Fire brigades that protect road tunnels, underground car parks and warehouses cannot send crews in until smoke and heat have been pushed back. They need an unmanned tracked firefighting robot with a smoke fan. An operator outside drives it in. It blows smoke away, throws water or mist, and clears debris from its path. It works outdoors and underground, wet and close to fire, and travels on a brigade trailer between calls. Hose crews stand beside it, so it must stop safely when the radio link is lost.

It connects to the brigade's DN80 hoses with Storz B couplings, supplied at 10 bar.

| Item | Target or limit |
|---|---|
| Volume | 30 a year |
| Build cost | about €160,000; special tooling under €25,000 in all |
| Stowed size | 3.5 m long, 2.1 m wide, 2.7 m high at most |
| Mass, ready to work | 4.5 t at most |
| Air moved | 100,000 m³/h |
| Fan axis, raised | at least 3.2 m above ground |
| Fan tilt | 5° down to 50° up, at any height |
| Water jet | 80 L/s at 10 bar |
| Water mist in the air stream | at least 400 L/min |
| Pushing debris | 25 kN |
| Pulling, and being recovered | 27 kN |
| Speed | at least 1.3 m/s |
| Slope; step | 30°; 250 mm |
| Running time at full power | at least 4 h |
| Radio range | 1,000 m |
| On-board supply | 24 V, as on the brigade's vehicles |
| Reaching the fan's blades from the inlet | prevented, by the safety distances of ISO 13857 |

# The design

**Power and loads**

The fan sets the power. I allow 290 N·m at 2,000 rpm, which is 61 kW at the shaft, or about 76 kW from the engine at 80% hydraulic efficiency. Batteries for four hours at 85 kW would hold 340 kWh. At 0.15 kWh/kg they weigh 2.3 t, half the mass limit. So I take an 85 kW diesel with hydraulic drives. Oil also reaches a fan on moving arms more easily than a shaft does.

The other loads follow from the brief. The water jet leaves at about 45 m/s, so its recoil is 80 kg/s × 45 m/s = 3.6 kN. The fan's jet pushes back with about 0.9 kN, and I design for 2 kN. The ground gives 25 kN at the blade and 27 kN at the tow lug.

**Getting the fan up and keeping it level**

A plain pair of arms swings through 53° from stowed to raised and would tilt the fan by as much. The tilt cylinders would then have to cover 123° instead of 70°, too much for one simple crank. A scissor lift keeps the fan level, but it needs many more pins and its sideways play grows with every stage. I choose a parallelogram: two arms 1,915 mm between pivots, with guide links 300 mm above them. The carrier stays level and the fan rises by 1,915 × (sin 51° + sin 2°) = 1,555 mm.

Two 63 mm cylinders push with 56 kN each at 180 bar. Their lever is 404 mm stowed and 263 mm at the top, so they give at least 29 kN·m. Fan and carrier (about 350 kg) at the tips, and 300 kg of arms, links and cylinders halfway, ask about 9 kN·m. Two 40 mm cylinders tilt the fan over −10° to +60°. Pulling at their shortest lever, 212 mm, they still give 5.8 kN·m.

The duct is 750 mm inside. A 1 m duct would push the outer fork cheeks from 576 to about 700 mm from the middle, over belts that begin at 595 mm. The impeller sits directly on the shaft of a hydraulic motor, which lies in a drum held by seven curved guide vanes. About 57,000 m³/h should pass the duct and the grille at its mouth. A free jet grows to 0.32 × distance ÷ diameter of its first flow, which is 1.9 times at 4 m from the 664 mm mouth, so the moving air passes 100,000 m³/h there.

The inlet guard has wire rings with gaps of 17 to 19 mm, more than 120 mm from the blades. Rings 25 mm apart would leave gaps at the limit of 20 mm, and welding would open some past it, so the 13 rings on the slope stand 23 mm apart. The outlet's mouth lies about 1 m from the blades, out of reach of an arm from outside, but not of someone who leans in. So a grille, laser cut from 10 mm stainless plate and welded into the mist ring, closes it with slots 114 mm wide; ISO 13857 allows 120 mm from a distance of 850 mm. Its bars cover 7% of the mouth, which I estimate to cost 2% of the air.

**Tracks, hull and blade**

Each travel drive is rated at 3.2 kN·m. On a cord radius of 205 mm the pair pulls 31 kN. A 30° slope takes 21 kN at 4.2 t. The spring-applied brakes hold 200 N·m × 30 = 6 kN·m a side, and the slope asks 2.1. Rollers sit in pairs on sprung rockers, so one stone does not lift the whole frame. The front idler's recoil spring starts at 33 kN. Reversing at rated torque puts 31 kN on that idler, but peak torque puts 42 kN there and it gives way. A stiffer preload would load the belt and bearings all the time, so a test must first show whether the belt stays on its sprocket with the idler some 9 mm back; if not, the preload must rise.

Fan thrust at 3.55 m and monitor recoil together make about 10 kN·m, which moves the ground reaction back by 0.25 m. With the arms up, the load centre is still about 0.7 m ahead of the rear idler's contact, so on level ground the robot stays down at the front. Facing uphill with the arms up it can tip back. A two-channel slope sensor on the control board lets the controller block lifting, and driving with the arms up, beyond a set angle. That angle still has to be worked out for full thrust together with a sudden stop while backing downhill; until then nothing guards against the tipping.

The hull is S355: 12 mm sides and floor, with a box sill of 80 × 160 × 8 along each side to carry the track frames. The blade swings on two push arms. With the edge lowered, 25 kN acts 373 mm below the pivot and makes 9.3 kN·m. The cylinders resist by pulling, on a lever of 182 mm and 2,155 mm² of ring area each, which needs about 120 bar. The cutting strip is 450 HB wear steel, bolted on, because it is what wears out.

The floor runs forward as a narrow shelf under the monitor. Its nose is bent up by 40° and its tip is 294 mm above ground, so it can ride onto a step before the tracks reach it.

**Water**

One DN80 inlet would carry 80 L/s at 17 m/s. Two halve that, so two Storz B couplings feed the monitor and two the mist ring. Headers are 120 mm square stainless tube with 8 mm walls. At 10 bar a 104 mm wall panel sees 1 × 104²/12 × 6/8² = 84 MPa. The ring has 30 nozzles of 24 L/min at 10 bar. I estimate 4 bar left at the ring, which gives 30 × 24 × √0.4 = 455 L/min. Cooling sprays wet the hood, deck, rear, nose and tracks.

**Making thirty a year**

The tooling limit rules out cast arms and towers and pressed covers. Structural plate is laser cut, folded and welded in jigs, and pivot seats are reamed in line after welding, so heat distortion does not reach the pins. Each main arm, link and blade fork is 116 mm wide inside and takes the same turned boss, bronze bushes and 40 mm chromed C45 pin. One kind of keeper plate locks all 42 pins. Bell and cones are spun aluminium. The impeller needs twisted blades on a strong hub, so it alone gets a pattern, and is sand cast in A356. Engine, pumps, coolers, cylinders, travel drives, rollers, belts and monitor are bought.

**Hoses, assembly and service**

The fan's oil hoses run inside the left guide link and pass close to its pivot, then hang in free loops under the fan. The mist hose leaves the right link and stands in an arch of 1,080 mm; its ends are never more than 990 mm apart. Two 12 V blocks give 24 V.

The hull is welded first with its waterways. Track frames hang on two dowels each while their screws go in. Cooler and engine are lowered from above, then tanks, electrics and covers. Blade, arms and carrier are pinned on, and the fan is built aside and hung last. Filters, dipstick and starter lie behind a cover in each hull side, so the hood stays on for routine work. A prop for the lift cylinder's rod is stowed on the right.

**Check against the brief**

- Stowed size: met at about 3.15 × 1.83 × 2.41 m, with the coupling flap shut. Open, it stands about 0.45 m out behind the door.
- Mass: about 4.0 t, or 4.2 t with fluids. That is only 7% under the limit and an estimate, so not shown until it is weighed.
- Air: met only if air drawn in by the jet counts, to be tested. If the buyer means flow through the duct, it is missed at 57,000 m³/h. I ask the buyer which is meant, as the second takes a larger fan, engine and fuel tank, and wider forks with the tracks moved out to make room.
- Fan axis: met, 3.55 m. Tilt: met, −10° to +60°.
- Jet: the monitor is rated for 80 L/s, but the main runs at 11 m/s, so pressure at the nozzle is to be tested. Mist: 455 L/min, to be tested.
- Push: drives and cylinders can give 25 kN; the grip of about 0.6 that it needs is to be tested. The lowered edge stands about 7 mm above level ground, so thin debris passes under it; the blade must swing about 1° lower. The outer cheek of each blade fork hangs on one 20 mm web, whose weld I estimate at 160 MPa, or 240 MPa at relief pressure; to be tested, and its fatigue life worked out before release.
- Pull: the drives give 31 kN, but 27 kN needs a grip of about 0.7, to be tested. The rear lug's eye sees 27 kN ÷ (54 × 20 mm²) = 25 MPa; its weld to the hull still has to be calculated.
- Speed: met. 2,600 rpm × 32 ÷ 35 ÷ 30 turns the sprockets at 79 rpm, which is 1.7 m/s, or 1.5 m/s with a tenth lost to leakage.
- Slope: drives and brakes are strong enough for 30°; the grip is to be tested. A 30° ramp with a sharp foot is missed: above about 18° the monitor's shelf touches the ground there, whether the robot drives up forwards or backwards. The rear lug has less than a millimetre to spare there, which tolerances and belt wear can use up, so it must be shorter or sit higher. The shelf and the floor's front end must sit higher or end further back, and the blade, whose raised edge touches from about 22°, must lift higher, which takes new mounts for its cylinders. How far has to be worked out together with the water main and the monitor, which the blade would otherwise strike.
- Step: the shelf's tip clears 250 mm; the climb is to be tested.
- Running time: met by calculation. The tank holds about 124 L, and full power burns about 22 L/h, so 5.5 h.
- Radio: the receiver is rated for 1,000 m; range underground is to be tested. Loss of signal centres the pumps, closes the brakes and stops the engine; the stopping distance is to be measured.
- Supply: met, 24 V. Guard: the inlet's gaps are drawn at 19 mm at most against the limit of 20 mm, so the welded guard is to be gauged. At the outlet, slots of 114 mm about 1 m from the blades keep within the 120 mm allowed from 850 mm.
- Wet and fire: the control box and work lamps are IP67, the cameras IP68. How long hoses, belts and engine stand the heat with the sprays on isn't known and needs a fire test.
- Volume: suited to 30 a year.
- Cost and tooling: not costed, which must be done before release. Flat plate, shared pivot parts, bought units and a single casting pattern serve them.

The model below doesn't have the changed shelf, floor end and rear lug or the blade's wider swing yet. I hold back its release for these, the slope sensor's angle, the fatigue life of the blade forks' webs, the rear lug's weld and the costing, and until the buyer has answered on the air.

design.py (build123d, millimetres) builds the pieces and their assembly, and ends with product, the parts list, where each made piece names the folder of its shop programs. Its other words: bodies: what moves as one, the first standing still; joins: how the copies of a body hold; joints: a tree, each at 0 in the pose drawn; stops: copies that meet at the end of a range; loops: pins that close a linkage; couples: gears, screws, belts and cables; springs: their two ends; cables: drawn only; order: each copy with the way it comes from, and how far; show: about six seconds of the product at work; bends: pressed aside as the other moves; yearly: how many are made in a year; spec: the ratings, loads, sizes and flows of such a product; drives: what moves each axis; tools: tool points with their payload. Part 1 of 7:

FILE: design.py
"""Tracked firefighting robot with a lifting smoke fan: diesel-hydraulic, 4 t, radio controlled.

z is up, +y forward, +x the robot's right. Side views are sketched as (y, z). Left copies come first.
"""
import math
from functools import cache

from build123d import *


SIDES = (-1, 1)
CUT = Mode.SUBTRACT
ON_BASE = (Align.CENTER, Align.CENTER, Align.MIN)
CLEAR = {3: 3.4, 4: 4.5, 5: 5.5, 6: 6.6, 8: 9, 10: 11, 12: 13.5, 16: 17.5}  # ISO 273 medium
PITCH = {3: 0.5, 4: 0.7, 5: 0.8, 6: 1, 8: 1.25, 10: 1.5, 12: 1.75, 16: 2, 20: 2.5}
G14, G14_PITCH = 13.157, 1.337  # ISO 228 G1/4
G34, G34_PITCH = 26.441, 1.814  # ISO 228 G3/4
G1, G3, G3_PITCH = 33.249, 87.884, 2.309  # ISO 228 G1 and G3, of one pitch

# Pivots: every fork is FORK wide inside and takes the same boss, bushes, pin and keeper
FORK, CHEEK_T = 116, 10
WELD_PLAY, EDGE_BREAK = 0.3, 1  # of a boss or pipe in the hole that it is welded into; chamfer on turned pieces
PIVOT_D, RAM_PIN_D, PIN_PLAY = 40, 30, 0.08  # over the chrome
BUSH_D, BUSH_L, BUSH_FLANGE_D, BUSH_FLANGE_T, END_PLAY = 50, 40, 65, 5, 1
BUSH_PRESS, BUSH_EASE = 0.05, 0.07  # ISO 4379, s6 outside and E6 inside: pressing closes the bore by 0.04
SHIM_T = 3  # picked at assembly, 0 to 6: the left pivots set each weldment sideways, the right ones float
BOSS_D, BOSS_L = 70, FORK - 2 * (BUSH_FLANGE_T + SHIM_T) - END_PLAY
PIN_HEAD, PIN_EDGE, SLOT_DEPTH, SLOT_PLAY = 14, 1.5, 6, 0.8
KEEPER_L, KEEPER_W, KEEPER_T, KEEPER_PITCH = 84, 30, 6, 56  # axle holder after DIN 15058

# Hull
HULL_IN, HULL_T, WEB_T, HULL_BEND = 438, 12, 8, 36
HULL_OUT = HULL_IN + HULL_T
FORK_X = HULL_OUT + FORK / 2
CHEEK_IN = HULL_OUT + FORK
CHEEK_OUT = CHEEK_IN + CHEEK_T
FLOOR_Z, FLOOR_RISE_Y, FLOOR_NOSE_Y = 258, -190, 2360
SKID_W, SKID_L, SKID_ANGLE = 220, 70, 40  # the floor's nose turns up and rides over a step, ahead of the tracks
FLOOR_LAP = (330, 410)  # the floor turns up just ahead of the rear frame and is welded to it along both edges: bend, top
REAR_Y, REAR_BOTTOM, REAR_KNEE, TOWER_TOP, LEAN = -290, 350, 1150, 1795, 7
BAY_TOP, STEP_Y, DECK_Z, NOSE_Y = 1050, 1072, 820, 1987
DOORWAY, COUPLING_WAY_D = (540, 488, 1048), 112  # width, sill, lintel: as large as the cooler's core
TOW_T, TOW_R, TOW_HOLE, REAR_TOW, FRONT_TOW, FRONT_TOW_X = 20, 42, 30, (-305, 280), (2088, 340), 300  # for shackles of 6.5 t
SADDLE = [(370, 700), (365, 510), (300, 270, 150), (215, 95, 60)]  # half of the opening between the towers, up the lean
BELLY_Y, BELLY_OPENING, BELLY_LAP, BELLY_T = (400, 1080), (280, 420), 50, 10  # under the sump and the pumps
TOWER_RIB_Z, TOWER_RIB_L = (540, 1000), 210
SILL_W, SILL_H, SILL_WALL, SILL_Z, PAD_T = 80, 160, 8, 430, 25  # torsion boxes: they take the tracks' moment to the end walls
HOSE_WAYS = [(-160, 930), (1955, 600)]  # through the sides, to the lift and blade cylinders
HOSE_WAY_D, LEAD_WAY_D, MONITOR_LEAD = 60, 16, (-160, 500)
VENT_Y, VENT_Z, VENT_PITCH, VENTS = 730, 935, 45, 5
SERVICE_AT, SERVICE_OPENING, SERVICE_LAP = (455, 882), (450, 205), 25  # left: filters, dipstick, alternator and belt; right: starter
PROP_AT, PROP_L, PROP_W, PROP_H, PROP_T, PROP_BOLTS = (1150, 620), 470, 60, 45, 5, 300  # stowed on the right side
BEARER_X, BEARER_W, BEARER_H, BEARER_Y, BEARER_T = 240, 120, 120, (-170, 825), 12.5
SHELF_Z, SHELF_X, SHELF_Y, SHELF_T = 440, -170, (828, 1430), 10
TRAY_Z, TRAY_Y, TRAY_T, TRAY_BOLTS = 804, (850, 1060), 4, [(890, 835), (1020, 835)]

# Lift: a parallelogram of arms and guide links keeps the carrier level
ARM_PIVOT, LINK_RISE, ARM_L, ARM_ANGLE = (-90, 1430), 300, 1915, 14
LIFT_RANGE = (-16, 37)
ARM_W, ARM_T, LINK_T, STRIP_T, STRIP_INSET = 90, 10, 5, 5, 5
ARM_TOP = [(1995, 16), (1580, 268, 120), (-68, 62)]
ARM_BOTTOM = [(-68, -74), (1500, 20, 200), (1965, -76)]
ARM_LUG = [(250, -55, 60), (335, -140, 35), (465, -140, 35), (660, -30.5, 200)]
LINK_TOP = [(1990, 18), (1530, 252, 150), (-58, 53)]
LINK_BOTTOM = [(-58, -66), (1500, 120, 150), (1950, -75)]
LINK_WINDOWS = [(370, 46, 6.9, 280, 78), (1700, 100, -25, 260, 80)]  # hoses enter and leave the link here: middle, slope, length, width
LINK_OUTLET = (1230, 300, 68)  # the mist hose leaves through the top: place, length, width
LIFT_BASE, LIFT_LUG = (40, 660), (400, -80)
CROSS_BEAM, CROSS_BEAM_SECTION = (1150, 100), (140, 100, 5)
CROSS_TUBE, CROSS_TUBE_D, CROSS_TUBE_WALL = (915, 106), 76.1, 4

# Carrier and fan
TRUNNION, PITCH_BASE, CRANK = (1740, 2520), (1905, 1830), (340, -70)
PITCH_RANGE = (-10, 60)
CARRIER_OUTER = [(1685, 1790, 90), (1965, 1760, 60), (1965, 2110, 120), (2225, 2405, 60), (2300, 2430, 30), (2300, 2550, 30), (1850, 2530, 200), (1745, 2585, 40), (1680, 2560, 40)]
CARRIER_INNER = [(1685, 1790, 90), (1965, 1760, 60), (2060, 1900, 60), (2035, 2030, 60), (1890, 2320, 200), (1805, 2575, 45), (1680, 2575, 45)]
CARRIER_IN = HULL_OUT - WEB_T
CARRIER_TUBE, CARRIER_TUBE_D, CARRIER_TUBE_WALL = (1975, 1945), 101.6, 6
CARRIER_WEB, CARRIER_BACK = [(1860, 1990), (1860, 2310, 40), (1792, 2540)], (1690, 2370, 2540)  # they box each fork up to its trunnion
CARRIER_LAMP = (2235, 2480)
DUCT_R, DUCT_T, DUCT_V = 375, 3, (-450, 400)  # v runs forward from the trunnions
FRAME_R, FRAME_T, FRAME_V, FRAME_PAD = 408, 10, (-220, 390), 200
CRADLE_T, TRUNNION_BOSS_X = 15, (396, CARRIER_IN - SHIM_T - BUSH_FLANGE_T - END_PLAY / 2)
CRANK_FORK, CRANK_R, CRANK_RIB_V, SADDLE_R = 42, 46, 200, 445  # each pitch rod lies between two lugs, on an ear of the front frame
FRAME_PLAY = 0.2  # a side; the duct is sprung into its frames, which round it, before its seam and its vanes are welded
SPUN_PLAY, TAPE_W = 2, 25  # a side, under the bell and the tail cone; sponge tape fills it
CRADLE_LOBE = (-65, 135)  # carries the camera on the left, the mist hose's union on the right
DETECTOR_V, DETECTOR_PITCH, RAIL_W, RAIL_T = -320, 160, 28, 8
COWL_T, COWL_FROM, COWL_V, COWL_SCREWS, COWL_THREAD = 2, 16, (-230, 410), (25, 68, 112, 155), (5, 11, 15)
CONE_T, CONE_L, CONE_R, CONE_LIP_R, CONE_SCREW_R, CONE_SCREWS = 3, 360, 355, 332, 396, 8
BELL_T, BELL_V, BELL_L, BELL_RIM_R, BELL_SCREWS, BELL_SCREW_AT = 3, -420, 100, 422, 6, 15
GUARD_RING_T, GUARD_SCREW_R, GUARD_SCREWS = 4, 411, 8
SPOKE_D, SPOKES, SPOKE_R, SPOKE_LEG, SPOKE_SLOPE, SPOKE_BEND, SPOKE_KNEE_R, SPOKE_END_R = 6, 16, 404, 70, 16, 30, 90, 40
WIRE_D, WIRE_PITCH, FIRST_RING, SLOPE_RINGS, BEND_RING_AT, LEG_RINGS, GUARD_DISC_D = 6, 23, 105, 13, 39, (21.5, 45.5), 170  # gaps of 17 to 19, over 120 from the blades: ISO 13857 allows 20
DRUM_D, DRUM_T, DRUM_V = 273, 6, (-225, 130)
VANES, VANE_T, VANE_R, VANE_TURN, VANE_END = 7, 5, 300, 48, (35, 8)  # they meet the swirl at 48 degrees and end along the axis, at this offset and v
MOTOR_PLATE_T, MOTOR_PILOT, MOTOR_CIRCLE, MOTOR_FLANGE, MOTOR_FLANGE_T = 15, 140, 180, 165, 20  # ISO 3019-2, 140 B4
SHAFT_L, SHAFT_END_THREAD = 82, (16, 36)  # ISO 3019-2 shaft end of 40, centre hole DIN 332
TAIL_T, TAIL_L, TAIL_LAP, TAIL_SCREWS = 2, 190, 30, 3
HOSE_PORTS, HOSE_PORT_D = [(-30, 60), (-66, 60), (-102, 60)], 50  # angle from the left side, v
PORT_FACE_R, PORT_PIPE_D, PORT_ELBOW_R, PORT_ELBOW_L, PORT_THREAD = 72, 30, 440, 50, 18
# At 2000 rpm about 57,000 m3/h pass the duct; the jet has drawn in the rest of the rated 100,000 within 4 m
IMPELLER_V, IMPELLER_W, IMPELLER_R, BLADES, CAMBER = -310, 120, 371, 12, 0.08
HUB_R, HUB_RIM, HUB_WEB, HUB_BOSS_D, HUB_BOSS_L, SHAFT_D, WASHER_D, WASHER_T = 136, 12, 16, 90, 90, 40, 64, 8
BLADE_SECTIONS = [(125, 118, 68, 14), (250, 135, 55, 10), (378, 155, 45, 7)]  # radius, chord, angle, thickness
KEY_W, KEY_H, KEY_L, KEYWAY_TO = 12, 8, 70, 23.3  # DIN 6885
MIST_R, MIST_TUBE, MIST_WALL, NOZZLES, MIST_LUG_T, MIST_LUGS, MIST_SCREW_R = 374, 40, 2.5, 30, 4, 3, 341
SOCKET_D, SOCKET_L = 20, 26
MIST_ORIFICE, SPRAY_ORIFICE = 4.4, 3.5
MOUTH_PITCH, MOUTH_BAR_W, MOUTH_BAR_T = 120, 6, 10  # the outlet's grille: slots of 114, over 850 from the blades: ISO 13857 allows 120
FEED_D, FEED_WALL, FEED_X, FEED_SLANT, FEED_BEND = 33.7, 2, 455, 25, 100
UNION_GRIP, UNION_BODY, UNION_NOSE, UNION_ANGLE = 25, 40, 60, 90

# Tracks: sizes across are from the belt's middle
TRACK_X, BELT_W, BELT_T, GROOVE_DEPTH, GROOVE_W, CHEVRON = 755, 320, 50, 18, 19, 75
CORE_PITCH, CORD_DEPTH = 86, 15
WHEEL_R, ROLLER_R, TREAD_W = 190, 90, 60
REAR_IDLER, FRONT_IDLER, SPROCKET = (160, 240), (1650, 265), (350, 625)
ROLLER_Z = BELT_T + ROLLER_R
TOP_ROLLER_R, TOP_ROLLER_AT = 60, 700  # it halves the top run, so far from the sprocket
DRAIN_D, DRAINS, IMPELLER_DRAIN_R, MOTOR_DRAIN_R = 6.6, 4, 105, 120  # in the impeller's web and in the motor plate
TEETH, TOOTH_H, SPROCKET_T, DRIVE_PILOT, DRIVE_CIRCLE, DRIVE_BOLTS = 15, 20, 20, 200, 240, 8
FRAME_IN, FRAME_PLATE_T, TIE_T = 80, 15, 10
FRAME_OUT = FRAME_IN + FRAME_PLATE_T
FRAME_TOP, FRAME_MOTOR_R = [(1404, 76, 30), (880, 76, 60), (735, 27, 60), (640, 32, 100)], 150  # the plates' upper edge: along the top run, under it, radius
BRIDGE_T, BRIDGE_OVER, BRIDGE_SPAN, BRIDGE_SLOT = 15, 84, (-35, 520), (255, 76)  # it boxes the frame over the yoke's way; the idler's slot: end, width
# Each bogie is a sprung arm with a rocker, whose two rollers share the load
BOGIES = [(410, 1), (1350, -1)]  # pivot's y, and the way the arm points
BOGIE_Z, BOGIE_IN, BOGIE_T, BOGIE_ROCKER, BOGIE_STRUT, BOGIE_TRAVEL = 215, 66, 10, 245, (380, 65), 5
BOGIE_DROOP = 3  # drawn as it stands with full tanks; unloaded, each arm drops so many degrees
STRUT_RATE, STRUT_FREE = 158, (225, 250)  # N/mm; rear and front: as drawn they bear 6.7 and 12.7 kN at the rockers, run out 2 and 8
STRUT_TOP = (405, 345)  # from the bogie's pivot
ROCKER_IN, ROCKER_T, ROCKER_HALF, ROCKER_SWING, STOP_BAR_D, STOP_BAR_AT = 50, 10, 110, 7, 25, 62
ROLLER_SEAT_D, IDLER_SEAT_D, SEAT_PLAY, SLOT_EASE, IDLER_SHOULDER = 25, 36, 0.1, 0.4, 68  # spigots of the wheels' shafts
REAR_SLOT_ANGLE, IDLER_PAD_D, IDLER_PAD_T, IDLER_SHIM_T, IDLER_WASHER_D, IDLER_WASHER_T = 225, 90, 10, 2, 90, 10  # the belt pulls the rear idler into its slot
SLIDE_ANGLE, RECOIL, SLACKEN = 15, 25, 45  # the last: how far the idler goes in when the grease is let out
YOKE_T, YOKE_H, YOKE_L, YOKE_NOSE, YOKE_BASE_T, YOKE_BOLTS, GUIDE_D, GUIDE_L = 10, 90, 200, 45, 20, 90, 56, 19
RAM_FLANGE, ADJUSTER_FLANGE, ADJUSTER_BORE = 12, 16, 50
SPRING_L, SPRING_D, SPRING_WIRE, SPRING_COILS, SPRING_FREE = 260, 150, 30, 4.5, 292  # 33 kN as fitted, 59 kN at the stop; reversing asks 31 kN, 42 at the peak
BULKHEAD_T, BULKHEAD_H = 20, 140
FRAME_TIES = [(420, 355, 45), (875, 470, 90)]  # y, z, slope
OUTRIGGERS, OUTRIGGER_W, OUTRIGGER_WALL, OUTRIGGER_FLANGE, OUTRIGGER_T, OUTRIGGER_BOLTS = [(640, SILL_Z), (1220, SILL_Z)], 100, 8, 190, 15, 144
DOWEL_D, DOWEL_L, DOWEL_PLAY, DOWEL_SLOT, DRIVER_WAY_D = 20, 40, 0.2, 6, 32
GUARD_AT, GUARD_T, GUARD_GAP, POST_D, GUARD_POSTS = 140, 6, 30, 30, [(270, 340), (660, 460), (1260, 460), (1470, 240)]
GUARD_DIP = [(520, 800), (545, 610, 40), (1080, 530, 200), (1720, 415), (1720, 800)]  # open under the top run
GUARD_LIFT = 35  # more room over the bottom run, which a roller lifts by 46 at most
POST_THREAD = (10, 24, 30)  # size, tapped, drilled
GREASE_PORT, GREASE_PORT_D, GREASE_COVER_D, GREASE_SCREWS = (1065, 435), 80, 130, 104
HUB_PORT_D, HUB_COVER_D, HUB_SCREWS = 170, 220, 195  # to the towing cap and the oil plugs of the travel drive

# Blade, from its pivot
BLADE_PIVOT, BLADE_BASE, BLADE_LUG, BLADE_RANGE = (2100, 380), (1965, 730), (335, 110), (-27, 20)
BLADE_W, BLADE_T, BLADE_BACK = 1760, 8, 400
MOULDBOARD = [(475, -135), (BLADE_BACK, -45, 20), (BLADE_BACK, 140, 20), (455, 220)]
BLADE_RIB, BLADE_RIB_BEND = (-35, 45, 55, 6), 16  # bottom, top, depth, wall
BLADE_DIP_W, BLADE_DIP_AT, BLADE_DIP_R = 500, 52, 40  # the monitor swings through this dip when the blade is up
GUSSET_X, GUSSET_BACK, GUSSET_TOP = (170, 430, 690), 20, 20  # they brace the lip against the rib
PUSH_WEB, PUSH_WEB_L, PUSH_WEB_SLOPE = (188, -22), 280, 4.5
EDGE_W, EDGE_T, EDGE_LAP, EDGE_BOLTS, EDGE_PITCH = 100, 12, 60, 8, 230
NOSE_WEB, NOSE_WEB_T = (1900, 335, 760), 20  # y, bottom, top; it alone carries the outer cheek of the blade's fork

# Water: the left couplings feed the monitor, the right ones the mist ring, and either pair the heat exchanger and the cooling sprays
HEADER_W, HEADER_T, HEADER_Y, HEADER_TOP, CAP_T = 120, 8, -110, 800, 8
LEFT_HEADER_X, RIGHT_HEADER_X, RIGHT_HEADER_Z = HEADER_W / 2 - HULL_IN, CHEEK_OUT + HEADER_W / 2, 440
INLET_Z, INLET_D, INLET_BORE, COUPLING_THREAD, COUPLING_L, INLET_RUN_OUT = (520, 705), 89, 77, 25, 46, 10
LEFT_INLET_END, RIGHT_INLET_END = -311, -395  # the left couplings end behind their flap
HEADER_FACE = HEADER_Y - HEADER_W / 2 + HEADER_T
LEFT_INLET_L, RIGHT_INLET_L = HEADER_FACE - LEFT_INLET_END, HEADER_FACE - RIGHT_INLET_END
MAIN_D, MAIN_WALL, MAIN_Z, MAIN_BEND, MAIN_ANGLE, MAIN_TURN_Y = 101.6, 3, 325, 250, 45, 1370
STUB_D, STUB_WALL, STUB_Z, STUB_END = 48.3, 3.2, 612, 422
MONITOR_Y, MONITOR_FLANGE_Z, MONITOR_RISE, MONITOR_TILT = 2280, 440, 330, 25
DN100_D, DN100_CIRCLE, DN100_T, GASKET_T, GASKET_SQUEEZE = 220, 180, 20, 2.5, 0.5  # EN 1092 DN100 PN16
PLUG_RISE = 14  # drain plugs over the headers' floors
SPRAY_REAR, SPRAY_NOSE = (410, 140), (300, 790)
SPRAY_ROOF, SPRAY_DECK, SPRAY_TRACK = (365, 445), (0, 1440), (1465, 735)  # x and along the roof; x and y; y and z
SPRAY_TAIL, SPRAY_HOLE_D, SPRAY_TAP_Z, CHECK_VALVE_L = 20, 13.5, 450, 70

# Covers
SKIN_T = 3
HOOD_SIDE_T, HOOD_SKIRT = 4, 1000
COVER_GAP = 3  # between the welded hull and the hood, deck and tray; slotted shims fill it at the screws
HOOD_OUT = HULL_IN - COVER_GAP
HOOD_X = HOOD_OUT - HOOD_SIDE_T
HOOD_GAP, HOOD_REAR = 18, (70, 365)  # ahead of the rear frame; from and to, up the lean
HOOD_TOP = [(1070, DECK_Z + 30), (1070, 1160, 50), (670, 1250, 60), (575, 1410, 80), (350, 1500, 150)]
HOOD_SCREWS = [(300, 1025), (620, 1025), (1000, 1025)]
HOOD_NOTCH = (320, 5)  # x and y: open to the rear, so that the hood slides off its hoses
# Hatches, for the air filter and coolant and for the fuses: width and length of the opening, its middle along the face, rows of slots
ROOF_HATCH, FRONT_HATCH, HATCH_LAP = (560, 420, 300, 2), (760, 225, 232, 1), 25
VENT_W, VENT_L, VENT_STEP, FACE_VENTS, FACE_VENT_Z = 10, 200, 18, 44, 990  # with the sides' slots, 0.31 m2 for the cooler's air
HOOD_STUDS = [(-160, 220), (-108, 192), (-108, 220)]  # three screws in the rear face: x, and up the lean
HOOD_SLOT, HOOD_SLOT_SIZE = (155, 292), (100, 16)  # a vent at the top of that face; it keeps clear of the bend
DECK_SKIRT, DECK_SCREWS = 762, [(1150, 788), (1500, 788), (1850, 788)]
LAMP_HOOD_X, LAMP_HOOD_W, LAMP_HOOD_Y, LAMP_HOOD_SLOPE, LAMP_HOOD_START, LAMP_HOOD_L = 300, 140, 1555, 30, 45, 420
DECK_LAMP, DECK_CAMERA = (1865, 900), (-170, 1920)  # the camera looks past the monitor
DOOR_W, DOOR_Z, DOOR_Y, DOOR_DEPTH, DOOR_R = 1060, (370, 1150), -360, 66, 60
DOOR_SLOT = (-470, -272, 425, 915)
FLAP_L, FLAP_GAP, FLAP_LIPS, FLAP_OPEN, FLAP_HINGE_X = 450, 3, (45, 20), 106, 55
LEAF_L, LEAF_T, KNUCKLE_D, KNUCKLE_L, KNUCKLE_PIN_D, LEAF_PITCH = 50, 6, 13, 31, 6, 30  # torque hinge
GRILLE_X, GRILLE_Z, GRILLE_T, GRILLE_LAP, MESH_PITCH, MESH_HOLE = (-235, 345), [(425, 725), (755, 1055)], 2, 15, 44, 33
HINGE_D, HINGE_Z, DOOR_OPEN = 20, (530, 990), 121
LATCH, LATCH_SLOT, LATCH_SCREWS = (492, 750), (30, 84), 124
TAIL_LAMP, SOUNDER, STROBE, REAR_CAMERA = (440, 375), (-35, 180), (85, 235), (0, 55)  # x, and up the lean
PANEL, STOP_BUTTON, ISOLATOR = (640, 1135), (850, 1110), (980, 940)  # on the right side
TOWER_STOP = (-195, 1040)  # one on each tower, in reach from the couplings
BUTTON_HOLE_D, STOP_WAY_D, STOP_PLATE_D, STOP_SCREWS = 22.3, 40, 84, 66  # IEC 60947-5-1, for panels of 1 to 6
ISOLATOR_D, ISOLATOR_FLANGE, ISOLATOR_SCREWS, ISOLATOR_DEPTH, ISOLATOR_STUDS = 57, 76, 58, 70, 32  # depth to the ends of its two M10 studs, and their pitch
BUFFER_D, BUFFER_H, BUFFER_STUD, BUFFER_X, BUFFER_Z = 20, 5, 10, (DOOR_W - SKIN_T) / 2, (600, 900)
DECK_LEADS = [(DECK_CAMERA[0] + 70, DECK_CAMERA[1] - 40), *[(s * LAMP_HOOD_X, DECK_LAMP[0] - 110) for s in SIDES]]
AERIAL_X, AERIAL_AT = 250, 60

# Power unit and equipment
FLYWHEEL, MOUNT_Y, MOUNT_H, MOUNT_BOLTS, MOUNT_BASE_T, ENGINE_FOOT_T, FOOT_T = (800, 620), (170, 745), 50, 104, 4, 12, 10
PUMP_CIRCLE = 381  # SAE 4 housing
TURBO, AIR_FILTER, SILENCER = (180, 300, 440, 1075), (185, 1270, 200), (505, 1265, 170)  # x, from y, to y, z; the drums lie across: y, z, diameter
TAILPIPE, TAILPIPE_D, TAILPIPE_WAY_D = (-150, 480, 1510), 76, 116
COOLER_Y, COOLER_TANK_Z, COOLER_HALF, SHROUD_END, SEAL_W, SEAL_T = (-235, -115), (443, 1093), 290, 18, 15, 20
COOLING_FAN_R, SHROUD_R, SHROUD_T = 235, 260, 4  # 21 over the blades' corners: the engine may rock 2 degrees and the cooler sag
BOBBIN_X, BOBBIN_D, BOBBIN_H, BOBBIN_STUD = 250, 50, 30, 28
FUEL_TANK = (0, 1695, 840, 410, 400, 770)  # x, y, width, length, bottom, top
OIL_TANK = (295, 1130, 256, 500, 285, 770)
TANK_T, TANK_END_T, TANK_LAP, TANK_FOOT, FUEL_FEET, OIL_FEET = 3, 5, 5, 45, 165, 80
FILLERS, TANK_HEADS, TANK_DRAINS = [(0, 1785), (295, 1325)], [(-60, 1600), (295, 1170)], [(200, 1695), (295, 1300)]  # fuel, oil
HAND_HOLE_D, TANK_RING_D, TANK_RING_T, TANK_HEAD_T, TANK_SCREW_R, TANK_SCREWS = 130, 180, 10, 5, 78, 6
TANK_BOSS_R, TANK_BOSS_H, TANK_PORT_Z, CASE_DRAIN = 40, 36, 21, (1085, 770)  # the last: y and z of the elbow on top of the pumps' cases
DRAIN_SOCKET_L, DRAIN_HOLE_D, DRAIN_WAY_D = 12, 12, 40
NECK_D, NECK_BORE, NECK_L, NECK_EDGE, NECK_PITCH, NECK_THREAD = 60, 50, 75, 1.5, 2, 20
OIL_OUTLET, OUTLET_D, OUTLET_BORE, OUTLET_L, OUTLET_THREAD, COCK_L = (1330, 370), 52, 36, 30, 16, 38
BATTERY, BATTERY_BLOCK, BATTERY_GAP, BATTERY_BOLTS = (-305, 1285), (242, 175, 190), 30, 140  # two blocks EN 50342 L2; they lift out once the deck is off
POST_X, POST_Y, POST_TOP, SUPPLY_FUSE, FUSE_BOLTS = -95, 160, 220, (345, 950), 110
VALVE_BANK, VALVE_BOLTS = (-295, 958), 224
WALL_UNITS = {"Heat exchanger": (1, 260, 440, 480), "Mist valve": (1, HEADER_Y, STUB_Z, 150), "Spray valve": (-1, 230, SPRAY_TAP_Z, 150)}  # side, y, z, bolt pitch
BOX_SIZE, BOX_WALL, BOX_Y, BOX_BOSS = (480, 180, 90), 4, 955, 12
BOARD_SIZE, BOARD_T, BOARD_HOLES, BOARD_X = (270, 110), 1.6, (260, 100), -90
RADIO_X, PLUGS, PLUG_PITCH, PLUG_Y, GLAND_Z = (95, 175), 10, 26, -28, 66
RADIO_PLUG_Y = (5, 30)
PLUG_X = [(k - (PLUGS - 1) / 2) * PLUG_PITCH for k in range(PLUGS)]
GLAND_X = [*(BOARD_X + x for x in PLUG_X), RADIO_X[0] - 15, RADIO_X[0] + 15, RADIO_X[1]]


# ---------------------------------------------------------------- drawing aids
def polar(r, angle, origin=(0, 0)):
    return (origin[0] + r * math.cos(math.radians(angle)), origin[1] + r * math.sin(math.radians(angle)))


def carried(point, origin, angle=0):
    """Where a point of a link lies when the link stands at origin and is turned by angle."""
    return polar(point[1], angle + 90, polar(point[0], angle, origin))


def bearing(a, b):
    return math.degrees(math.atan2(b[1] - a[1], b[0] - a[0]))


def on_circle(r, count, start=0, origin=(0, 0)):
    return [polar(r, start + 360 * k / count, origin) for k in range(count)]


def on_square(side, origin=(0, 0)):
    return [(origin[0] + a * side / 2, origin[1] + b * side / 2) for a in SIDES for b in SIDES]


def rounded_path(corners, closed):
    """Lines and arcs through corners (x, y) or (x, y, radius)."""
    points, runs = [Vector(c[0], c[1]) for c in corners], []
    for k, (p, corner) in enumerate(zip(points, corners)):
        if len(corner) < 3 or not corner[2] or (not closed and k in (0, len(points) - 1)):
            runs.append((p, None, p))
            continue
        back, on = (points[k - 1] - p).normalized(), (points[(k + 1) % len(points)] - p).normalized()
        half = math.radians(back.get_angle(on)) / 2
        leg, rise = corner[2] / math.tan(half), corner[2] / math.sin(half) - corner[2]
        runs.append((p + back * leg, p + (back + on).normalized() * rise, p + on * leg))
    edges = []
    for k, (start, middle, end) in enumerate(runs):
        if middle is not None:
            edges.append(Edge.make_three_point_arc(start, middle, end))
        following = runs[(k + 1) % len(runs)][0]
        if (closed or k < len(runs) - 1) and (following - end).length > 1e-6:
            edges.append(Edge.make_line(end, following))
    return Wire(edges)


def facing_up(wire):
    face = Face(wire)
    return face if face.normal_at().Z > 0 else -face


def outline(corners):
    return facing_up(rounded_path(corners, True))


def shifted(corners, by):
    """The open line of corners moved to its left; its arcs keep their centres."""
    points = [Vector(c[0], c[1]) for c in corners]
    ways = [(b - a).normalized() for a, b in zip(points, points[1:])]
    moved = []
    for p, corner, before, after in zip(points, corners, [ways[0], *ways], [*ways, ways[-1]]):
        q = p + Vector(-before.Y - after.Y, before.X + after.X) * (by / (1 + before.dot(after)))
        moved.append((q.X, q.Y, corner[2] - by * math.copysign(1, before.cross(after).Z)) if len(corner) > 2 else (q.X, q.Y))
    return moved


def strip(corners, thick, inset=0):
    """The section of bent sheet that lies to the left of the line of corners."""
    return outline(shifted(corners, inset) + shifted(corners, inset + thick)[::-1])


def trimmed(corners, start, end):
    first, last = corners[0], corners[-1]
    return [polar(start, bearing(first, corners[1]), first), *corners[1:-1], polar(end, bearing(last, corners[-2]), last)]


def band(circles):
    """The line of a band drawn anticlockwise round circles (x, y, radius); it starts where it leaves the first."""
    normals = [bearing(a, b) - math.degrees(math.acos((a[2] - b[2]) / math.dist(a[:2], b[:2]))) for a, b in zip(circles, circles[1:] + circles[:1])]
    edges = []
    for k, leave in enumerate(normals):
        a, b, then = circles[k], circles[(k + 1) % len(circles)], normals[(k + 1) % len(circles)]
        edges.append(Edge.make_line(polar(a[2], leave, a), polar(b[2], leave, b)))
        edges.append(Edge.make_three_point_arc(*(polar(b[2], leave + (then - leave) % 360 * f, b) for f in (0, 0.5, 1))))
    return edges


def lobes(circles):
    return facing_up(Wire(band(circles)))


def holes(points, d):
    """Round holes in the open sketch."""
    with Locations(*points):
        Circle(d / 2, mode=CUT)


def rod(d, a, b, mode=Mode.ADD):
    """A cylinder from a to b in the open part."""
    with Locations(Plane(a, z_dir=Vector(b) - Vector(a))):
        Cylinder(d / 2, (Vector(b) - Vector(a)).length, align=ON_BASE, mode=mode)


def bore(d, a, b):
    rod(d, a, b, CUT)


def block(x, y, z, r=0, along=Axis.Z, mode=Mode.ADD):
    """A box over the ranges x, y, z in the open part, its edges along one axis rounded."""
    box = Solid.make_box(x[1] - x[0], y[1] - y[0], z[1] - z[0], Plane((x[0], y[0], z[0])))
    add(box.fillet(r, box.edges().filter_by(along)) if r else box, mode=mode)


def turn_about_z(face):
    """Revolves a half section (radius, z) into the open part."""
    revolve(Plane.XZ * face, Axis.Z)


def tube_section(d, wall):
    return Face(Wire.make_circle(d / 2), [Wire.make_circle(d / 2 - wall)])


def box_section(w, h, wall):
    rim = lambda inset: rounded_path([(a * (w / 2 - inset), b * (h / 2 - inset), 2 * wall - inset) for a, b in ((-1, -1), (1, -1), (1, 1), (-1, 1))], True)
    return Face(rim(0), [rim(wall)])


def pipe(corners, d, wall=None):
    """Sweeps wire or tube along a flat line of corners into the open part."""
    path = rounded_path(corners, False)
    start = Plane((*corners[0][:2], 0), z_dir=(*polar(1, bearing(corners[0], corners[1])), 0))
    sweep(start * (tube_section(d, wall) if wall else Face(Wire.make_circle(d / 2))), path)


def keeper_offset(d):
    return d / 2 - SLOT_DEPTH + KEEPER_W / 2 + SLOT_PLAY / 2


def keeper_screws(centre, d, angle):
    return [carried((keeper_offset(d), s * KEEPER_PITCH / 2), centre, angle) for s in SIDES]


def pin_seats(pins, keepers=True):
    """Line-bored holes for pins (centre, diameter, keeper's side) in the open sketch, with the keepers' M10 threads."""
    for centre, d, angle in pins:
        holes([centre], d)
        if keepers:
            holes(keeper_screws(centre, d, angle), 10)


# ---------------------------------------------------------------- places worked out from the sizes
def up_lean(s, ahead=0):
    return carried((s, -ahead), (REAR_Y, REAR_KNEE), 90 - LEAN)


def lean_plane(ahead=0):
    """The leaning rear face: x across, y up the slope, z out to the rear."""
    return Plane((0, *up_lean(0, ahead)), x_dir=(1, 0, 0), z_dir=(0, *polar(1, 180 - LEAN)))


def hood_plane(corner, slope, along):
    """The skin's outer face, so far from a corner of the hood: x across, y forward along the slope."""
    return Plane((0, *carried((along, -HOOD_INSET), corner, slope)), x_dir=(1, 0, 0), z_dir=(0, *polar(1, slope + 90)))


def under_top_run(along, gap):
    """So far from the sprocket, and so far under the belt."""
    return carried((along, WHEEL_R - gap), SPROCKET, bearing(SPROCKET, FRONT_IDLER))


LINK_PIVOT = (ARM_PIVOT[0], ARM_PIVOT[1] + LINK_RISE)
ARM_TIP, LINK_TIP = polar(ARM_L, ARM_ANGLE, ARM_PIVOT), polar(ARM_L, ARM_ANGLE, LINK_PIVOT)
LIFT_EYE, PITCH_EYE, BLADE_EYE = carried(LIFT_LUG, ARM_PIVOT, ARM_ANGLE), carried(CRANK, TRUNNION), carried(BLADE_LUG, BLADE_PIVOT)
TOWER_PINS = [(ARM_PIVOT, PIVOT_D, 270), (LINK_PIVOT, PIVOT_D, 270), (LIFT_BASE, RAM_PIN_D, 180)]
NOSE_PINS = [(BLADE_PIVOT, PIVOT_D, 90), (BLADE_BASE, RAM_PIN_D, 270)]
CARRIER_PINS = [(ARM_TIP, PIVOT_D, 90), (LINK_TIP, PIVOT_D, 90), (PITCH_BASE, RAM_PIN_D, 90), (TRUNNION, PIVOT_D, 270)]
CRANK_PIN = (CRANK, RAM_PIN_D, 180)
BOGIE_PINS = [((BOGIE_ROCKER, 0), PIVOT_D, 180), (BOGIE_STRUT, PIVOT_D, 270)]
ARM_X = FORK_X - ARM_W / 2
LEAN_L = (TOWER_TOP - REAR_KNEE) / math.cos(math.radians(LEAN))
REAR_LINE = [up_lean(LEAN_L), (REAR_Y, REAR_KNEE, HULL_BEND + HULL_T), (REAR_Y, REAR_BOTTOM)]
TOWER_BACK = shifted(REAR_LINE, HULL_T)
HOOD_LINE = [*HOOD_TOP, (*up_lean(HOOD_REAR[1], HOOD_GAP), 60), up_lean(HOOD_REAR[0], HOOD_GAP)]
HOOD_INSET = 2
AERIAL_SLOPE, ROOF_SLOPE = bearing(HOOD_TOP[2], HOOD_TOP[1]), bearing(HOOD_LINE[-2], HOOD_TOP[-1])
AERIAL_PLANE = hood_plane(HOOD_TOP[2], AERIAL_SLOPE, AERIAL_AT)
HATCHES = [(ROOF_HATCH, hood_plane(HOOD_LINE[-2], ROOF_SLOPE, ROOF_HATCH[2])), (FRONT_HATCH, hood_plane(HOOD_TOP[2], AERIAL_SLOPE, FRONT_HATCH[2]))]
ROOF_SPRAY_PLANE = hood_plane(HOOD_LINE[-2], ROOF_SLOPE, SPRAY_ROOF[1])
DECK_TOP = DECK_Z + 2 * SKIN_T
BEARER_TOP = FLOOR_Z + BEARER_H
HINGE = (-DOOR_W / 2 - HINGE_D / 2, REAR_Y - HINGE_D / 2)
DOOR_MID, DOOR_H = sum(DOOR_Z) / 2, DOOR_Z[1] - DOOR_Z[0]
ROCKERS = [(y + way * BOGIE_ROCKER, BOGIE_Z) for y, way in BOGIES]
ROLLERS = [(y + way * (BOGIE_ROCKER + s * ROCKER_HALF), ROLLER_Z) for y, way in BOGIES for s in SIDES]
TOP_ROLLER = under_top_run(TOP_ROLLER_AT, TOP_ROLLER_R)
TOP_ROLLER_PIN = (TOP_ROLLER, RAM_PIN_D, 270 - SLIDE_ANGLE)
BOGIE_PIVOTS = [(y, BOGIE_Z) for y, way in BOGIES]
STRUT_FEET = [(y + way * BOGIE_STRUT[0], BOGIE_Z + BOGIE_STRUT[1]) for y, way in BOGIES]
STRUT_HEADS = [(y + way * STRUT_TOP[0], BOGIE_Z + STRUT_TOP[1]) for y, way in BOGIES]
FRAME_PINS = [*[(at, PIVOT_D, 90) for at in BOGIE_PIVOTS], *[(at, PIVOT_D, 270) for at in STRUT_HEADS]]
ROCKER_PINS = [*[(at, PIVOT_D, 90 + 90 * way) for at, (y, way) in zip(ROCKERS, BOGIES)], *[(at, PIVOT_D, 270) for at in STRUT_FEET]]
OUTRIGGER_SCREWS = [p for at in OUTRIGGERS for p in on_square(OUTRIGGER_BOLTS, at)]
STRUT_L = math.dist(BOGIE_STRUT, STRUT_TOP)
STRUT_TRAVEL = STRUT_L - math.dist(carried(BOGIE_STRUT, (0, 0), BOGIE_TRAVEL), STRUT_TOP)
STRUT_DROOP = math.dist(carried(BOGIE_STRUT, (0, 0), -BOGIE_DROOP), STRUT_TOP) - STRUT_L
SLIDE = 180 - SLIDE_ANGLE
YOKE_END = YOKE_L + YOKE_BASE_T
SPRING_SEAT = YOKE_END + RAM_FLANGE + SLACKEN + ADJUSTER_FLANGE
BULKHEAD_AT = SPRING_SEAT + SPRING_L
EDGE_SLOPE = bearing(MOULDBOARD[0], MOULDBOARD[1])
MIST_V = DUCT_V[1] + CONE_L + MIST_LUG_T + MIST_TUBE / 2
GUARD_V = BELL_V - BELL_L - GUARD_RING_T
SPOKE_TOP = SPOKE_LEG + (SPOKE_R - SPOKE_KNEE_R) * math.tan(math.radians(SPOKE_SLOPE))
SPOKE_LINE = [(SPOKE_R, 0), (SPOKE_R, SPOKE_LEG, SPOKE_BEND), (SPOKE_KNEE_R, SPOKE_TOP, SPOKE_BEND), (SPOKE_END_R, SPOKE_TOP)]
# Each wire ring is (radius, height): on the spokes' slope, on their bend, and inside their legs
WIRE_OFF = (SPOKE_D + WIRE_D) / 2 - 0.1  # set down in welding
WIRE_RINGS = [*[(r, SPOKE_LEG + (SPOKE_R - r) * math.tan(math.radians(SPOKE_SLOPE)) + WIRE_OFF / math.cos(math.radians(SPOKE_SLOPE))) for r in range(FIRST_RING, FIRST_RING + SLOPE_RINGS * WIRE_PITCH, WIRE_PITCH)],
              polar(SPOKE_BEND + WIRE_OFF, BEND_RING_AT, (SPOKE_R - SPOKE_BEND, SPOKE_LEG - SPOKE_BEND * math.tan(math.radians(45 - SPOKE_SLOPE / 2)))), (SPOKE_R - WIRE_OFF, LEG_RINGS[0])]
PAD_X = HULL_OUT + SILL_W + PAD_T
BOGIE_SLEEVE_L = 2 * (FRAME_IN - BUSH_FLANGE_T) - END_PLAY
FEED_R, FEED_ANGLE, FEED_END = math.hypot(FEED_X, CRADLE_LOBE[1]), bearing((FEED_X, 0), (0, CRADLE_LOBE[1])), CRADLE_LOBE[0] + UNION_BODY
FEED_LINE = [polar(10, FEED_SLANT - 90, (MIST_R, MIST_V)), (FEED_R, MIST_V - (FEED_R - MIST_R) / math.tan(math.radians(FEED_SLANT)), FEED_BEND), (FEED_R, FEED_END)]
CRANK_LUG_X, CRANK_TOP = (FORK_X - CRANK_FORK / 2 - CHEEK_T, FORK_X + CRANK_FORK / 2), CRANK[1] + CRANK_R
FLOOR_LINE = [polar(SKID_L, SKID_ANGLE, (FLOOR_NOSE_Y, FLOOR_Z)), (FLOOR_NOSE_Y, FLOOR_Z, HULL_BEND), (FLOOR_RISE_Y, FLOOR_Z, HULL_BEND),
              (REAR_Y + 2 * HULL_T, FLOOR_LAP[0], HULL_BEND), (REAR_Y + 2 * HULL_T, FLOOR_LAP[1])]
BOBBINS = [(s * BOBBIN_X, z) for s in SIDES for z in COOLER_TANK_Z]
FLAP_W, FLAP_X = DOOR_SLOT[1] - DOOR_SLOT[0] - 2 * FLAP_GAP, sum(DOOR_SLOT[:2]) / 2
FLAP_SCREWS = [a * FLAP_HINGE_X + b * LEAF_PITCH / 2 for a in SIDES for b in SIDES]
FLAP_FOLD = 180 + 2 * math.degrees(math.atan((KNUCKLE_D - 2 * LEAF_T) / LEAF_L))  # where the hinges' leaves meet
MAIN_LINE = [(LEFT_HEADER_X, HEADER_Y + HEADER_W / 2 - HEADER_T), (LEFT_HEADER_X, MAIN_TURN_Y + 100, MAIN_BEND),
             (0, MAIN_TURN_Y + 100 - LEFT_HEADER_X / math.tan(math.radians(MAIN_ANGLE)), MAIN_BEND), (0, MONITOR_Y - HEADER_W / 2 + HEADER_T)]
MONITOR_Z = MONITOR_FLANGE_Z + GASKET_T - GASKET_SQUEEZE
TILT_Z = MONITOR_Z + MONITOR_RISE


def belt_circles(out=0):
    return [(*SPROCKET, WHEEL_R + out), (*REAR_IDLER, WHEEL_R + out), (*ROLLERS[2], ROLLER_R + out), (*FRONT_IDLER, WHEEL_R + out)]


def wall_bolts(name):
    side, y, z, pitch = WALL_UNITS[name]
    return [(y, z + s * pitch / 2) if name == "Mist valve" else (y + s * pitch / 2, z) for s in SIDES]


def tank_bolts(tank, feet):
    return [(tank[0] + a * feet, tank[1] + b * (tank[3] / 2 + TANK_FOOT - 17)) for a in SIDES for b in SIDES]


def service_screws(origin=(0, 0)):
    return [(origin[0] + a * (SERVICE_OPENING[0] + SERVICE_LAP) / 2, origin[1] + b * (SERVICE_OPENING[1] / 2 - 15)) for a in SIDES for b in SIDES]


def prop_bolts(origin=(0, 0)):
    return on_circle(PROP_BOLTS / 2, 2, 0, origin)


def stop_screws(origin=(0, 0)):
    return on_circle(STOP_SCREWS / 2, 2, 90, origin)


def motor_bolts():
    return on_circle(MOTOR_CIRCLE / 2, 4, 45)


def ram_length(base, pivot, eye, turn):
    return math.dist(base, polar(math.dist(pivot, eye), bearing(pivot, eye) + turn, pivot))


# Cylinders: bore, rod, tube, base pin, pivot of what it moves, rod pin, range, rod eye's bore and width
RAMS = {"Lift": (63, 35, 75, LIFT_BASE, ARM_PIVOT, LIFT_EYE, LIFT_RANGE, RAM_PIN_D, ARM_W - 2 * ARM_T - 2),
        "Pitch": (40, 25, 50, PITCH_BASE, TRUNNION, PITCH_EYE, PITCH_RANGE, RAM_PIN_D, CRANK_FORK - 2),
        "Blade": (63, 35, 75, BLADE_BASE, BLADE_PIVOT, BLADE_EYE, BLADE_RANGE, RAM_PIN_D, ARM_W - 2 * ARM_T - 2)}
RAM_SPARE = 5  # stroke left unused at each end


def ram_sizes(name):
    """Closed length, stroke, and length as it stands."""
    base, pivot, eye, (low, high) = RAMS[name][3:7]
    short, long = sorted(ram_length(base, pivot, eye, turn) for turn in (low, high))
    return round(short - RAM_SPARE), round(long - short + 2 * RAM_SPARE), math.dist(base, eye)


def ram_swing(name):
    """How far the barrel turns on its base pin, with two degrees to spare."""
    base, pivot, eye, (low, high) = RAMS[name][3:7]
    turns = [bearing(base, polar(math.dist(pivot, eye), bearing(pivot, eye) + turn, pivot)) - bearing(base, eye) for turn in range(low, high + 1)]
    return [round(min(turns)) - 2, round(max(turns)) + 2]


# ---------------------------------------------------------------- hull
def hull_side(side):
    with BuildPart() as plate:
        with BuildSketch():
            add(outline([*TOWER_BACK[:-1], (REAR_Y + HULL_T, FLOOR_LAP[0] - 18, 20), (FLOOR_RISE_Y - 10, FLOOR_Z - 18, 20), (2150, FLOOR_Z - 18, 40), (2240, 330, 40), (2240, 640, 60), (2190, 735, 60), (NOSE_Y + HULL_T, DECK_Z, 20),
                         (STEP_Y, DECK_Z), (STEP_Y, BAY_TOP, 15), (20, BAY_TOP, 40), (-15, 1400, 200), (-15, TOWER_BACK[0][1], 60)]))
            pin_seats(TOWER_PINS + NOSE_PINS, keepers=False)
            holes([SPROCKET], DRIVE_PILOT + 10)
            holes(HOOD_SCREWS, CLEAR[8])
            holes(DECK_SCREWS + TRAY_BOLTS, 8)
            holes([p for name, unit in WALL_UNITS.items() if unit[0] == side for p in wall_bolts(name)], 10)
            holes(HOSE_WAYS, HOSE_WAY_D)
            holes([SPRAY_TRACK], G14)
            with Locations(SERVICE_AT):
                RectangleRounded(*SERVICE_OPENING, 40, mode=CUT)
            holes(service_screws(SERVICE_AT), 8)
            with Locations(*[(VENT_Y + k * VENT_PITCH, VENT_Z) for k in range(VENTS)]):
                SlotOverall(130, 20, rotation=90, mode=CUT)
            if side > 0:
                holes([(HEADER_Y, STUB_Z)], STUB_D + 3.7)
                holes([ISOLATOR], ISOLATOR_D + 1)
                holes(on_square(ISOLATOR_SCREWS, ISOLATOR), 6)
                holes(prop_bolts(PROP_AT), 10)
        extrude(amount=HULL_T)
    return plate.part


def make_left_hull_side():
    return hull_side(-1)


def make_right_hull_side():
    return hull_side(1)


def make_service_cover():
    with BuildPart() as cover:
        with BuildSketch():
            RectangleRounded(SERVICE_OPENING[0] + 2 * SERVICE_LAP, SERVICE_OPENING[1] + 2 * SERVICE_LAP, 20)
            holes(service_screws(), CLEAR[8])
        extrude(amount=SKIN_T)
    return cover.part


def make_arm_prop():
    """For work under the raised arms it is laid over a lift cylinder's rod, between gland and eye, and the arms are let down on it."""
    half = PROP_W / 2
    with BuildPart() as prop:
        extrude(Plane.YZ * strip([(-half, PROP_H), (-half, 0, 2.5 * PROP_T), (half, 0, 2.5 * PROP_T), (half, PROP_H)], PROP_T), PROP_L / 2, both=True)
        for p in prop_bolts():
            bore(CLEAR[10], (*p, 0), (*p, PROP_T))
    return prop.part


def make_hull_floor():
    neck, tip = MONITOR_Y + HEADER_W / 2, FLOOR_NOSE_Y + SKID_L
    with BuildPart() as floor:
        extrude(Plane.YZ * strip(FLOOR_LINE, HULL_T), HULL_IN, both=True)
        with BuildSketch():  # the nose narrows to a shelf for the monitor
            for s in SIDES:
                add(outline([(s * HULL_IN, 2150), (s * HULL_IN, tip), (s * SKID_W / 2, tip), (s * SKID_W / 2, neck)]))
            with Locations(*tank_bolts(FUEL_TANK, FUEL_FEET), *tank_bolts(OIL_TANK, OIL_FEET), *[p for y in BELLY_Y for p in belly_bolts(y)]):
                Circle(5)
            with Locations(*[(0, y) for y in BELLY_Y]):
                RectangleRounded(*BELLY_OPENING, 30)
            with Locations(*TANK_DRAINS):
                Circle(DRAIN_WAY_D / 2)
        extrude(amount=FLOOR_Z + SKID_L, mode=CUT)
    return floor.part


def belly_bolts(y=0):
    return [(a * (BELLY_OPENING[0] + BELLY_LAP) / 2, y + b * BELLY_OPENING[1] / 2) for a in SIDES for b in (-1, 0, 1)]


def make_belly_plate():
    with BuildPart() as plate:
        with BuildSketch():
            RectangleRounded(BELLY_OPENING[0] + 2 * BELLY_LAP, BELLY_OPENING[1] + 2 * BELLY_LAP, 30)
            holes(belly_bolts(), CLEAR[10])
            Circle(15, mode=CUT)  # drain
        extrude(amount=BELLY_T)
    return plate.part


def tail_lamp_bolts(side):
    return [(side * TAIL_LAMP[0] + s * 32, TAIL_LAMP[1] + s * 110) for s in SIDES]

def make_rear_frame():
    with BuildPart() as frame:
        extrude(Plane.YZ * strip(REAR_LINE, HULL_T), CHEEK_OUT, both=True)
        with BuildSketch(Plane.XZ.offset(-REAR_Y)):
            with Locations((0, sum(DOORWAY[1:]) / 2)):
                RectangleRounded(DOORWAY[0], DOORWAY[2] - DOORWAY[1], 30)
            with Locations(*[(LEFT_HEADER_X, z) for z in INLET_Z]):
                Circle(COUPLING_WAY_D / 2)
            with Locations(*BOBBINS):
                Circle(CLEAR[10] / 2)
            with Locations(LATCH):
                SlotOverall(LATCH_SLOT[1] + 16, LATCH_SLOT[0] + 6, rotation=90)
            with Locations(*[(BUFFER_X, z) for z in BUFFER_Z]):
                Circle(3)
        extrude(amount=-HULL_T, mode=CUT)
        with BuildSketch(lean_plane()):
            add(outline([*SADDLE, *[(-c[0], *c[1:]) for c in SADDLE[::-1]]]))
            with Locations(*[p for s in SIDES for p in tail_lamp_bolts(s)], *[(REAR_CAMERA[0] + s * 70, REAR_CAMERA[1]) for s in SIDES]):
                Circle(5)
            with Locations(*[(s * SPRAY_REAR[0], SPRAY_REAR[1]) for s in SIDES]):
                Circle(G14 / 2)
            with Locations(REAR_CAMERA, *[(s * (TAIL_LAMP[0] + 40), TAIL_LAMP[1]) for s in SIDES]):  # leads
                Circle(7)
        extrude(amount=-HULL_T, mode=CUT)
    return frame.part


def tower_cheek(side):
    with BuildPart() as cheek:
        with BuildSketch():
            add(outline([*TOWER_BACK, (-60, REAR_BOTTOM, 30), (-20, 560, 80), (100, 605, 45), (100, 715, 45), (-15, 790, 120), (-15, TOWER_BACK[0][1], 60)]))
            pin_seats(TOWER_PINS)
            holes([TOWER_STOP], STOP_WAY_D)
            holes(stop_screws(TOWER_STOP), 6)
            if side > 0:
                holes([(HEADER_Y, STUB_Z)], STUB_D + 3.7)
        extrude(amount=CHEEK_T)
    return cheek.part


def make_left_tower_cheek():
    return tower_cheek(-1)


def make_right_tower_cheek():
    return tower_cheek(1)


def make_stop_plate():
    with BuildPart() as plate:
        with BuildSketch():
            Circle(STOP_PLATE_D / 2)
            Circle(BUTTON_HOLE_D / 2, mode=CUT)
            holes(stop_screws(), CLEAR[6])
        extrude(amount=SKIN_T)
    return plate.part


def web(length, hole=0, thick=WEB_T, width=FORK):
    """A plate that stands between the two cheeks of a fork."""
    with BuildPart() as plate:
        with BuildSketch():
            Rectangle(length, width)
            if hole:
                Circle(hole / 2, mode=CUT)
        extrude(amount=thick)
    return plate.part


def make_tower_rib():
    return web(TOWER_RIB_L, 60)


def make_nose_web():
    return web(NOSE_WEB[2] - NOSE_WEB[1], 60, NOSE_WEB_T)


def make_hull_sill():
    return sawn(box_section(SILL_W, SILL_H, SILL_WALL), NOSE_WEB[0] - REAR_Y - HULL_T)


def outrigger_plate(bolt_d, thick, dowel_d, slot=0):
    with BuildPart() as plate:
        with BuildSketch():
            RectangleRounded(OUTRIGGER_FLANGE, OUTRIGGER_FLANGE, 15)
            holes(on_square(OUTRIGGER_BOLTS), bolt_d)
            if slot:
                SlotCenterToCenter(slot, dowel_d, mode=CUT)
            else:
                Circle(dowel_d / 2, mode=CUT)
        extrude(amount=thick)
    return plate.part


def make_outrigger_pad():
    return outrigger_plate(16, PAD_T, DOWEL_D)


def tow_lug(corners, eye_at):
    with BuildPart() as lug:
        with BuildSketch():
            add(outline(corners))
            holes([eye_at], TOW_HOLE)
        extrude(amount=TOW_T / 2, both=True)
    return lug.part


def make_rear_tow_lug():
    """It lies on the floor's rise and under the rear frame."""
    knee, top = shifted(FLOOR_LINE, HULL_T)[-3:-1]
    foot = polar(30, bearing(knee, top), knee)
    back, low = REAR_TOW[0] - TOW_R, REAR_TOW[1] - TOW_R
    return tow_lug([foot, top, (REAR_Y + HULL_T, REAR_BOTTOM), (REAR_Y - 8, REAR_BOTTOM), (back, REAR_TOW[1] + 25, TOW_R), (back, low, TOW_R), (foot[0] - 20, low, 20)], REAR_TOW)


def make_front_tow_lug():
    back, front = NOSE_Y + HULL_T, FRONT_TOW[0] + TOW_R
    return tow_lug([(back, FLOOR_Z + 12), (back + 12, FLOOR_Z), (front, FLOOR_Z), (front, FRONT_TOW[1] + 35, TOW_R), (back, FRONT_TOW[1] + 2 * TOW_R)], FRONT_TOW)


def make_nose_cheek():
    with BuildPart() as cheek:
        with BuildSketch():
            add(outline([(NOSE_WEB[0] - 10, NOSE_WEB[1] - 20, 15), (2175, NOSE_WEB[1] - 20, 60), (2175, 600, 150), (2085, NOSE_WEB[2] + 10, 70), (NOSE_WEB[0] - 10, NOSE_WEB[2] + 10, 15)]))
            pin_seats(NOSE_PINS)
        extrude(amount=CHEEK_T)
    return cheek.part


def make_nose_plate():
    with BuildPart() as plate:
        with BuildSketch():
            gap = MAIN_D / 2 + 9
            add(outline([(-HULL_IN, FLOOR_Z), (-gap, FLOOR_Z), (-gap, MAIN_Z + gap, gap - 5), (gap, MAIN_Z + gap, gap - 5), (gap, FLOOR_Z), (HULL_IN, FLOOR_Z), (HULL_IN, DECK_Z - 5), (-HULL_IN, DECK_Z - 5)]))
            holes([(s * SPRAY_NOSE[0], SPRAY_NOSE[1]) for s in SIDES], G14)
            holes([MONITOR_LEAD], HOSE_WAY_D)
        extrude(amount=HULL_T)
    return plate.part


def mount_bolts():
    return [y + s * MOUNT_BOLTS / 2 for y in MOUNT_Y for s in SIDES]


def make_engine_bearer():
    with BuildPart() as bearer:
        extrude(Plane.XZ.offset(-BEARER_Y[1]) * Pos(0, -BEARER_H / 2) * box_section(BEARER_W, BEARER_H, BEARER_T), BEARER_Y[1] - BEARER_Y[0], dir=(0, -1, 0))
        for y in mount_bolts():
            bore(10, (0, y, 0), (0, y, -BEARER_T))
    return bearer.part


def shelf_bolts():
    return [(BATTERY[0] + s * BATTERY_BOLTS / 2, BATTERY[1]) for s in SIDES] + [(VALVE_BANK[0], VALVE_BANK[1] + s * VALVE_BOLTS / 2) for s in SIDES]


def make_shelf():
    with BuildPart() as shelf:
        extrude(Plane.XZ.offset(-SHELF_Y[1]) * strip([(SHELF_X, FLOOR_Z), (SHELF_X, SHELF_Z, 3 * SHELF_T), (-HULL_IN, SHELF_Z)], SHELF_T), SHELF_Y[1] - SHELF_Y[0])
        for x, y in shelf_bolts():
            bore(10, (x, y, SHELF_Z), (x, y, SHELF_Z - SHELF_T))
        block((SHELF_X - SHELF_T, SHELF_X), (SHELF_Y[0] + 60, SHELF_Y[1] - 60), (FLOOR_Z + 30, SHELF_Z - 65), 20, Axis.X, CUT)
    return shelf.part


def box_bolts():
    """Two hold the control box, two the supply fuse."""
    return [(s * (BOX_SIZE[0] / 2 + 18), BOX_Y - 60) for s in SIDES] + [(SUPPLY_FUSE[0], SUPPLY_FUSE[1] + s * FUSE_BOLTS / 2) for s in SIDES]


def make_electrics_tray():
    with BuildPart() as tray:
        low, top = TRAY_Z - TRAY_T, TRAY_BOLTS[0][1] + 22
        extrude(Plane.XZ.offset(-TRAY_Y[1]) * strip([(-HOOD_OUT, top), (-HOOD_OUT, low, 10), (HOOD_OUT, low, 10), (HOOD_OUT, top)], TRAY_T), TRAY_Y[1] - TRAY_Y[0])
        for y, z in TRAY_BOLTS:
            bore(CLEAR[8], (-HULL_IN, y, z), (HULL_IN, y, z))
        for p in box_bolts():
            bore(CLEAR[8], (*p, TRAY_Z), (*p, low))
    return tray.part


# ---------------------------------------------------------------- pivots
def sleeve(outside, inside, length, edge=EDGE_BREAK):
    with BuildPart() as piece:
        with BuildSketch():
            Circle(outside / 2)
            Circle(inside / 2, mode=CUT)
        extrude(amount=length)
        chamfer(piece.edges().filter_by(GeomType.CIRCLE), edge)
    return piece.part


def stub(outside, length, thread):
    """Round bar with a blind thread in its upper end."""
    size, tapped_to, drilled_to = thread
    r, core = outside / 2, (size - PITCH[size]) / 2
    plain = [(0, 0), (r - EDGE_BREAK, 0), (r, EDGE_BREAK)]
    hole = [(0, drilled_to + core / math.tan(math.radians(59))), (core, drilled_to), (core, tapped_to), (size / 2, tapped_to), (size / 2, EDGE_BREAK), (size / 2 + EDGE_BREAK, 0), *plain[1:]]
    with BuildPart() as piece:
        turn_about_z(outline([*plain, *[(x, length - z) for x, z in hole[::-1]]]))
    return piece.part


def washer(outside, inside, thick, slotted=False):
    """Cut from sheet; a slotted one is open to +x."""
    with BuildPart() as piece:
        with BuildSketch():
            Circle(outside / 2)
            Circle(inside / 2, mode=CUT)
            if slotted:
                Rectangle(outside, inside, align=(Align.MIN, Align.CENTER), mode=CUT)
        extrude(amount=thick)
    return piece.part


def make_pivot_shim():
    return washer(BUSH_FLANGE_D, PIVOT_D + 0.5, SHIM_T)


def make_pivot_boss():
    return sleeve(BOSS_D, BUSH_D, BOSS_L)


def pin(d, length):
    """z = 0 is the cheek's outer face; the keeper lies in the slot on the +x side."""
    with BuildPart() as piece:
        with BuildSketch(Plane.XY.offset(PIN_HEAD)):
            Circle((d - PIN_PLAY) / 2)
        extrude(amount=-PIN_HEAD - length)
        chamfer(piece.edges(), PIN_EDGE)
        block((d / 2 - SLOT_DEPTH, d), (-d, d), (-SLOT_PLAY / 2, KEEPER_T + SLOT_PLAY / 2), mode=CUT)
    return piece.part


def make_pivot_pin():
    return pin(PIVOT_D, CHEEK_OUT - HULL_IN)


def make_trunnion_pin():
    return pin(PIVOT_D, CHEEK_OUT - TRUNNION_BOSS_X[0] - 2)


def make_cylinder_base_pin():
    return pin(RAM_PIN_D, CHEEK_OUT - HULL_IN)
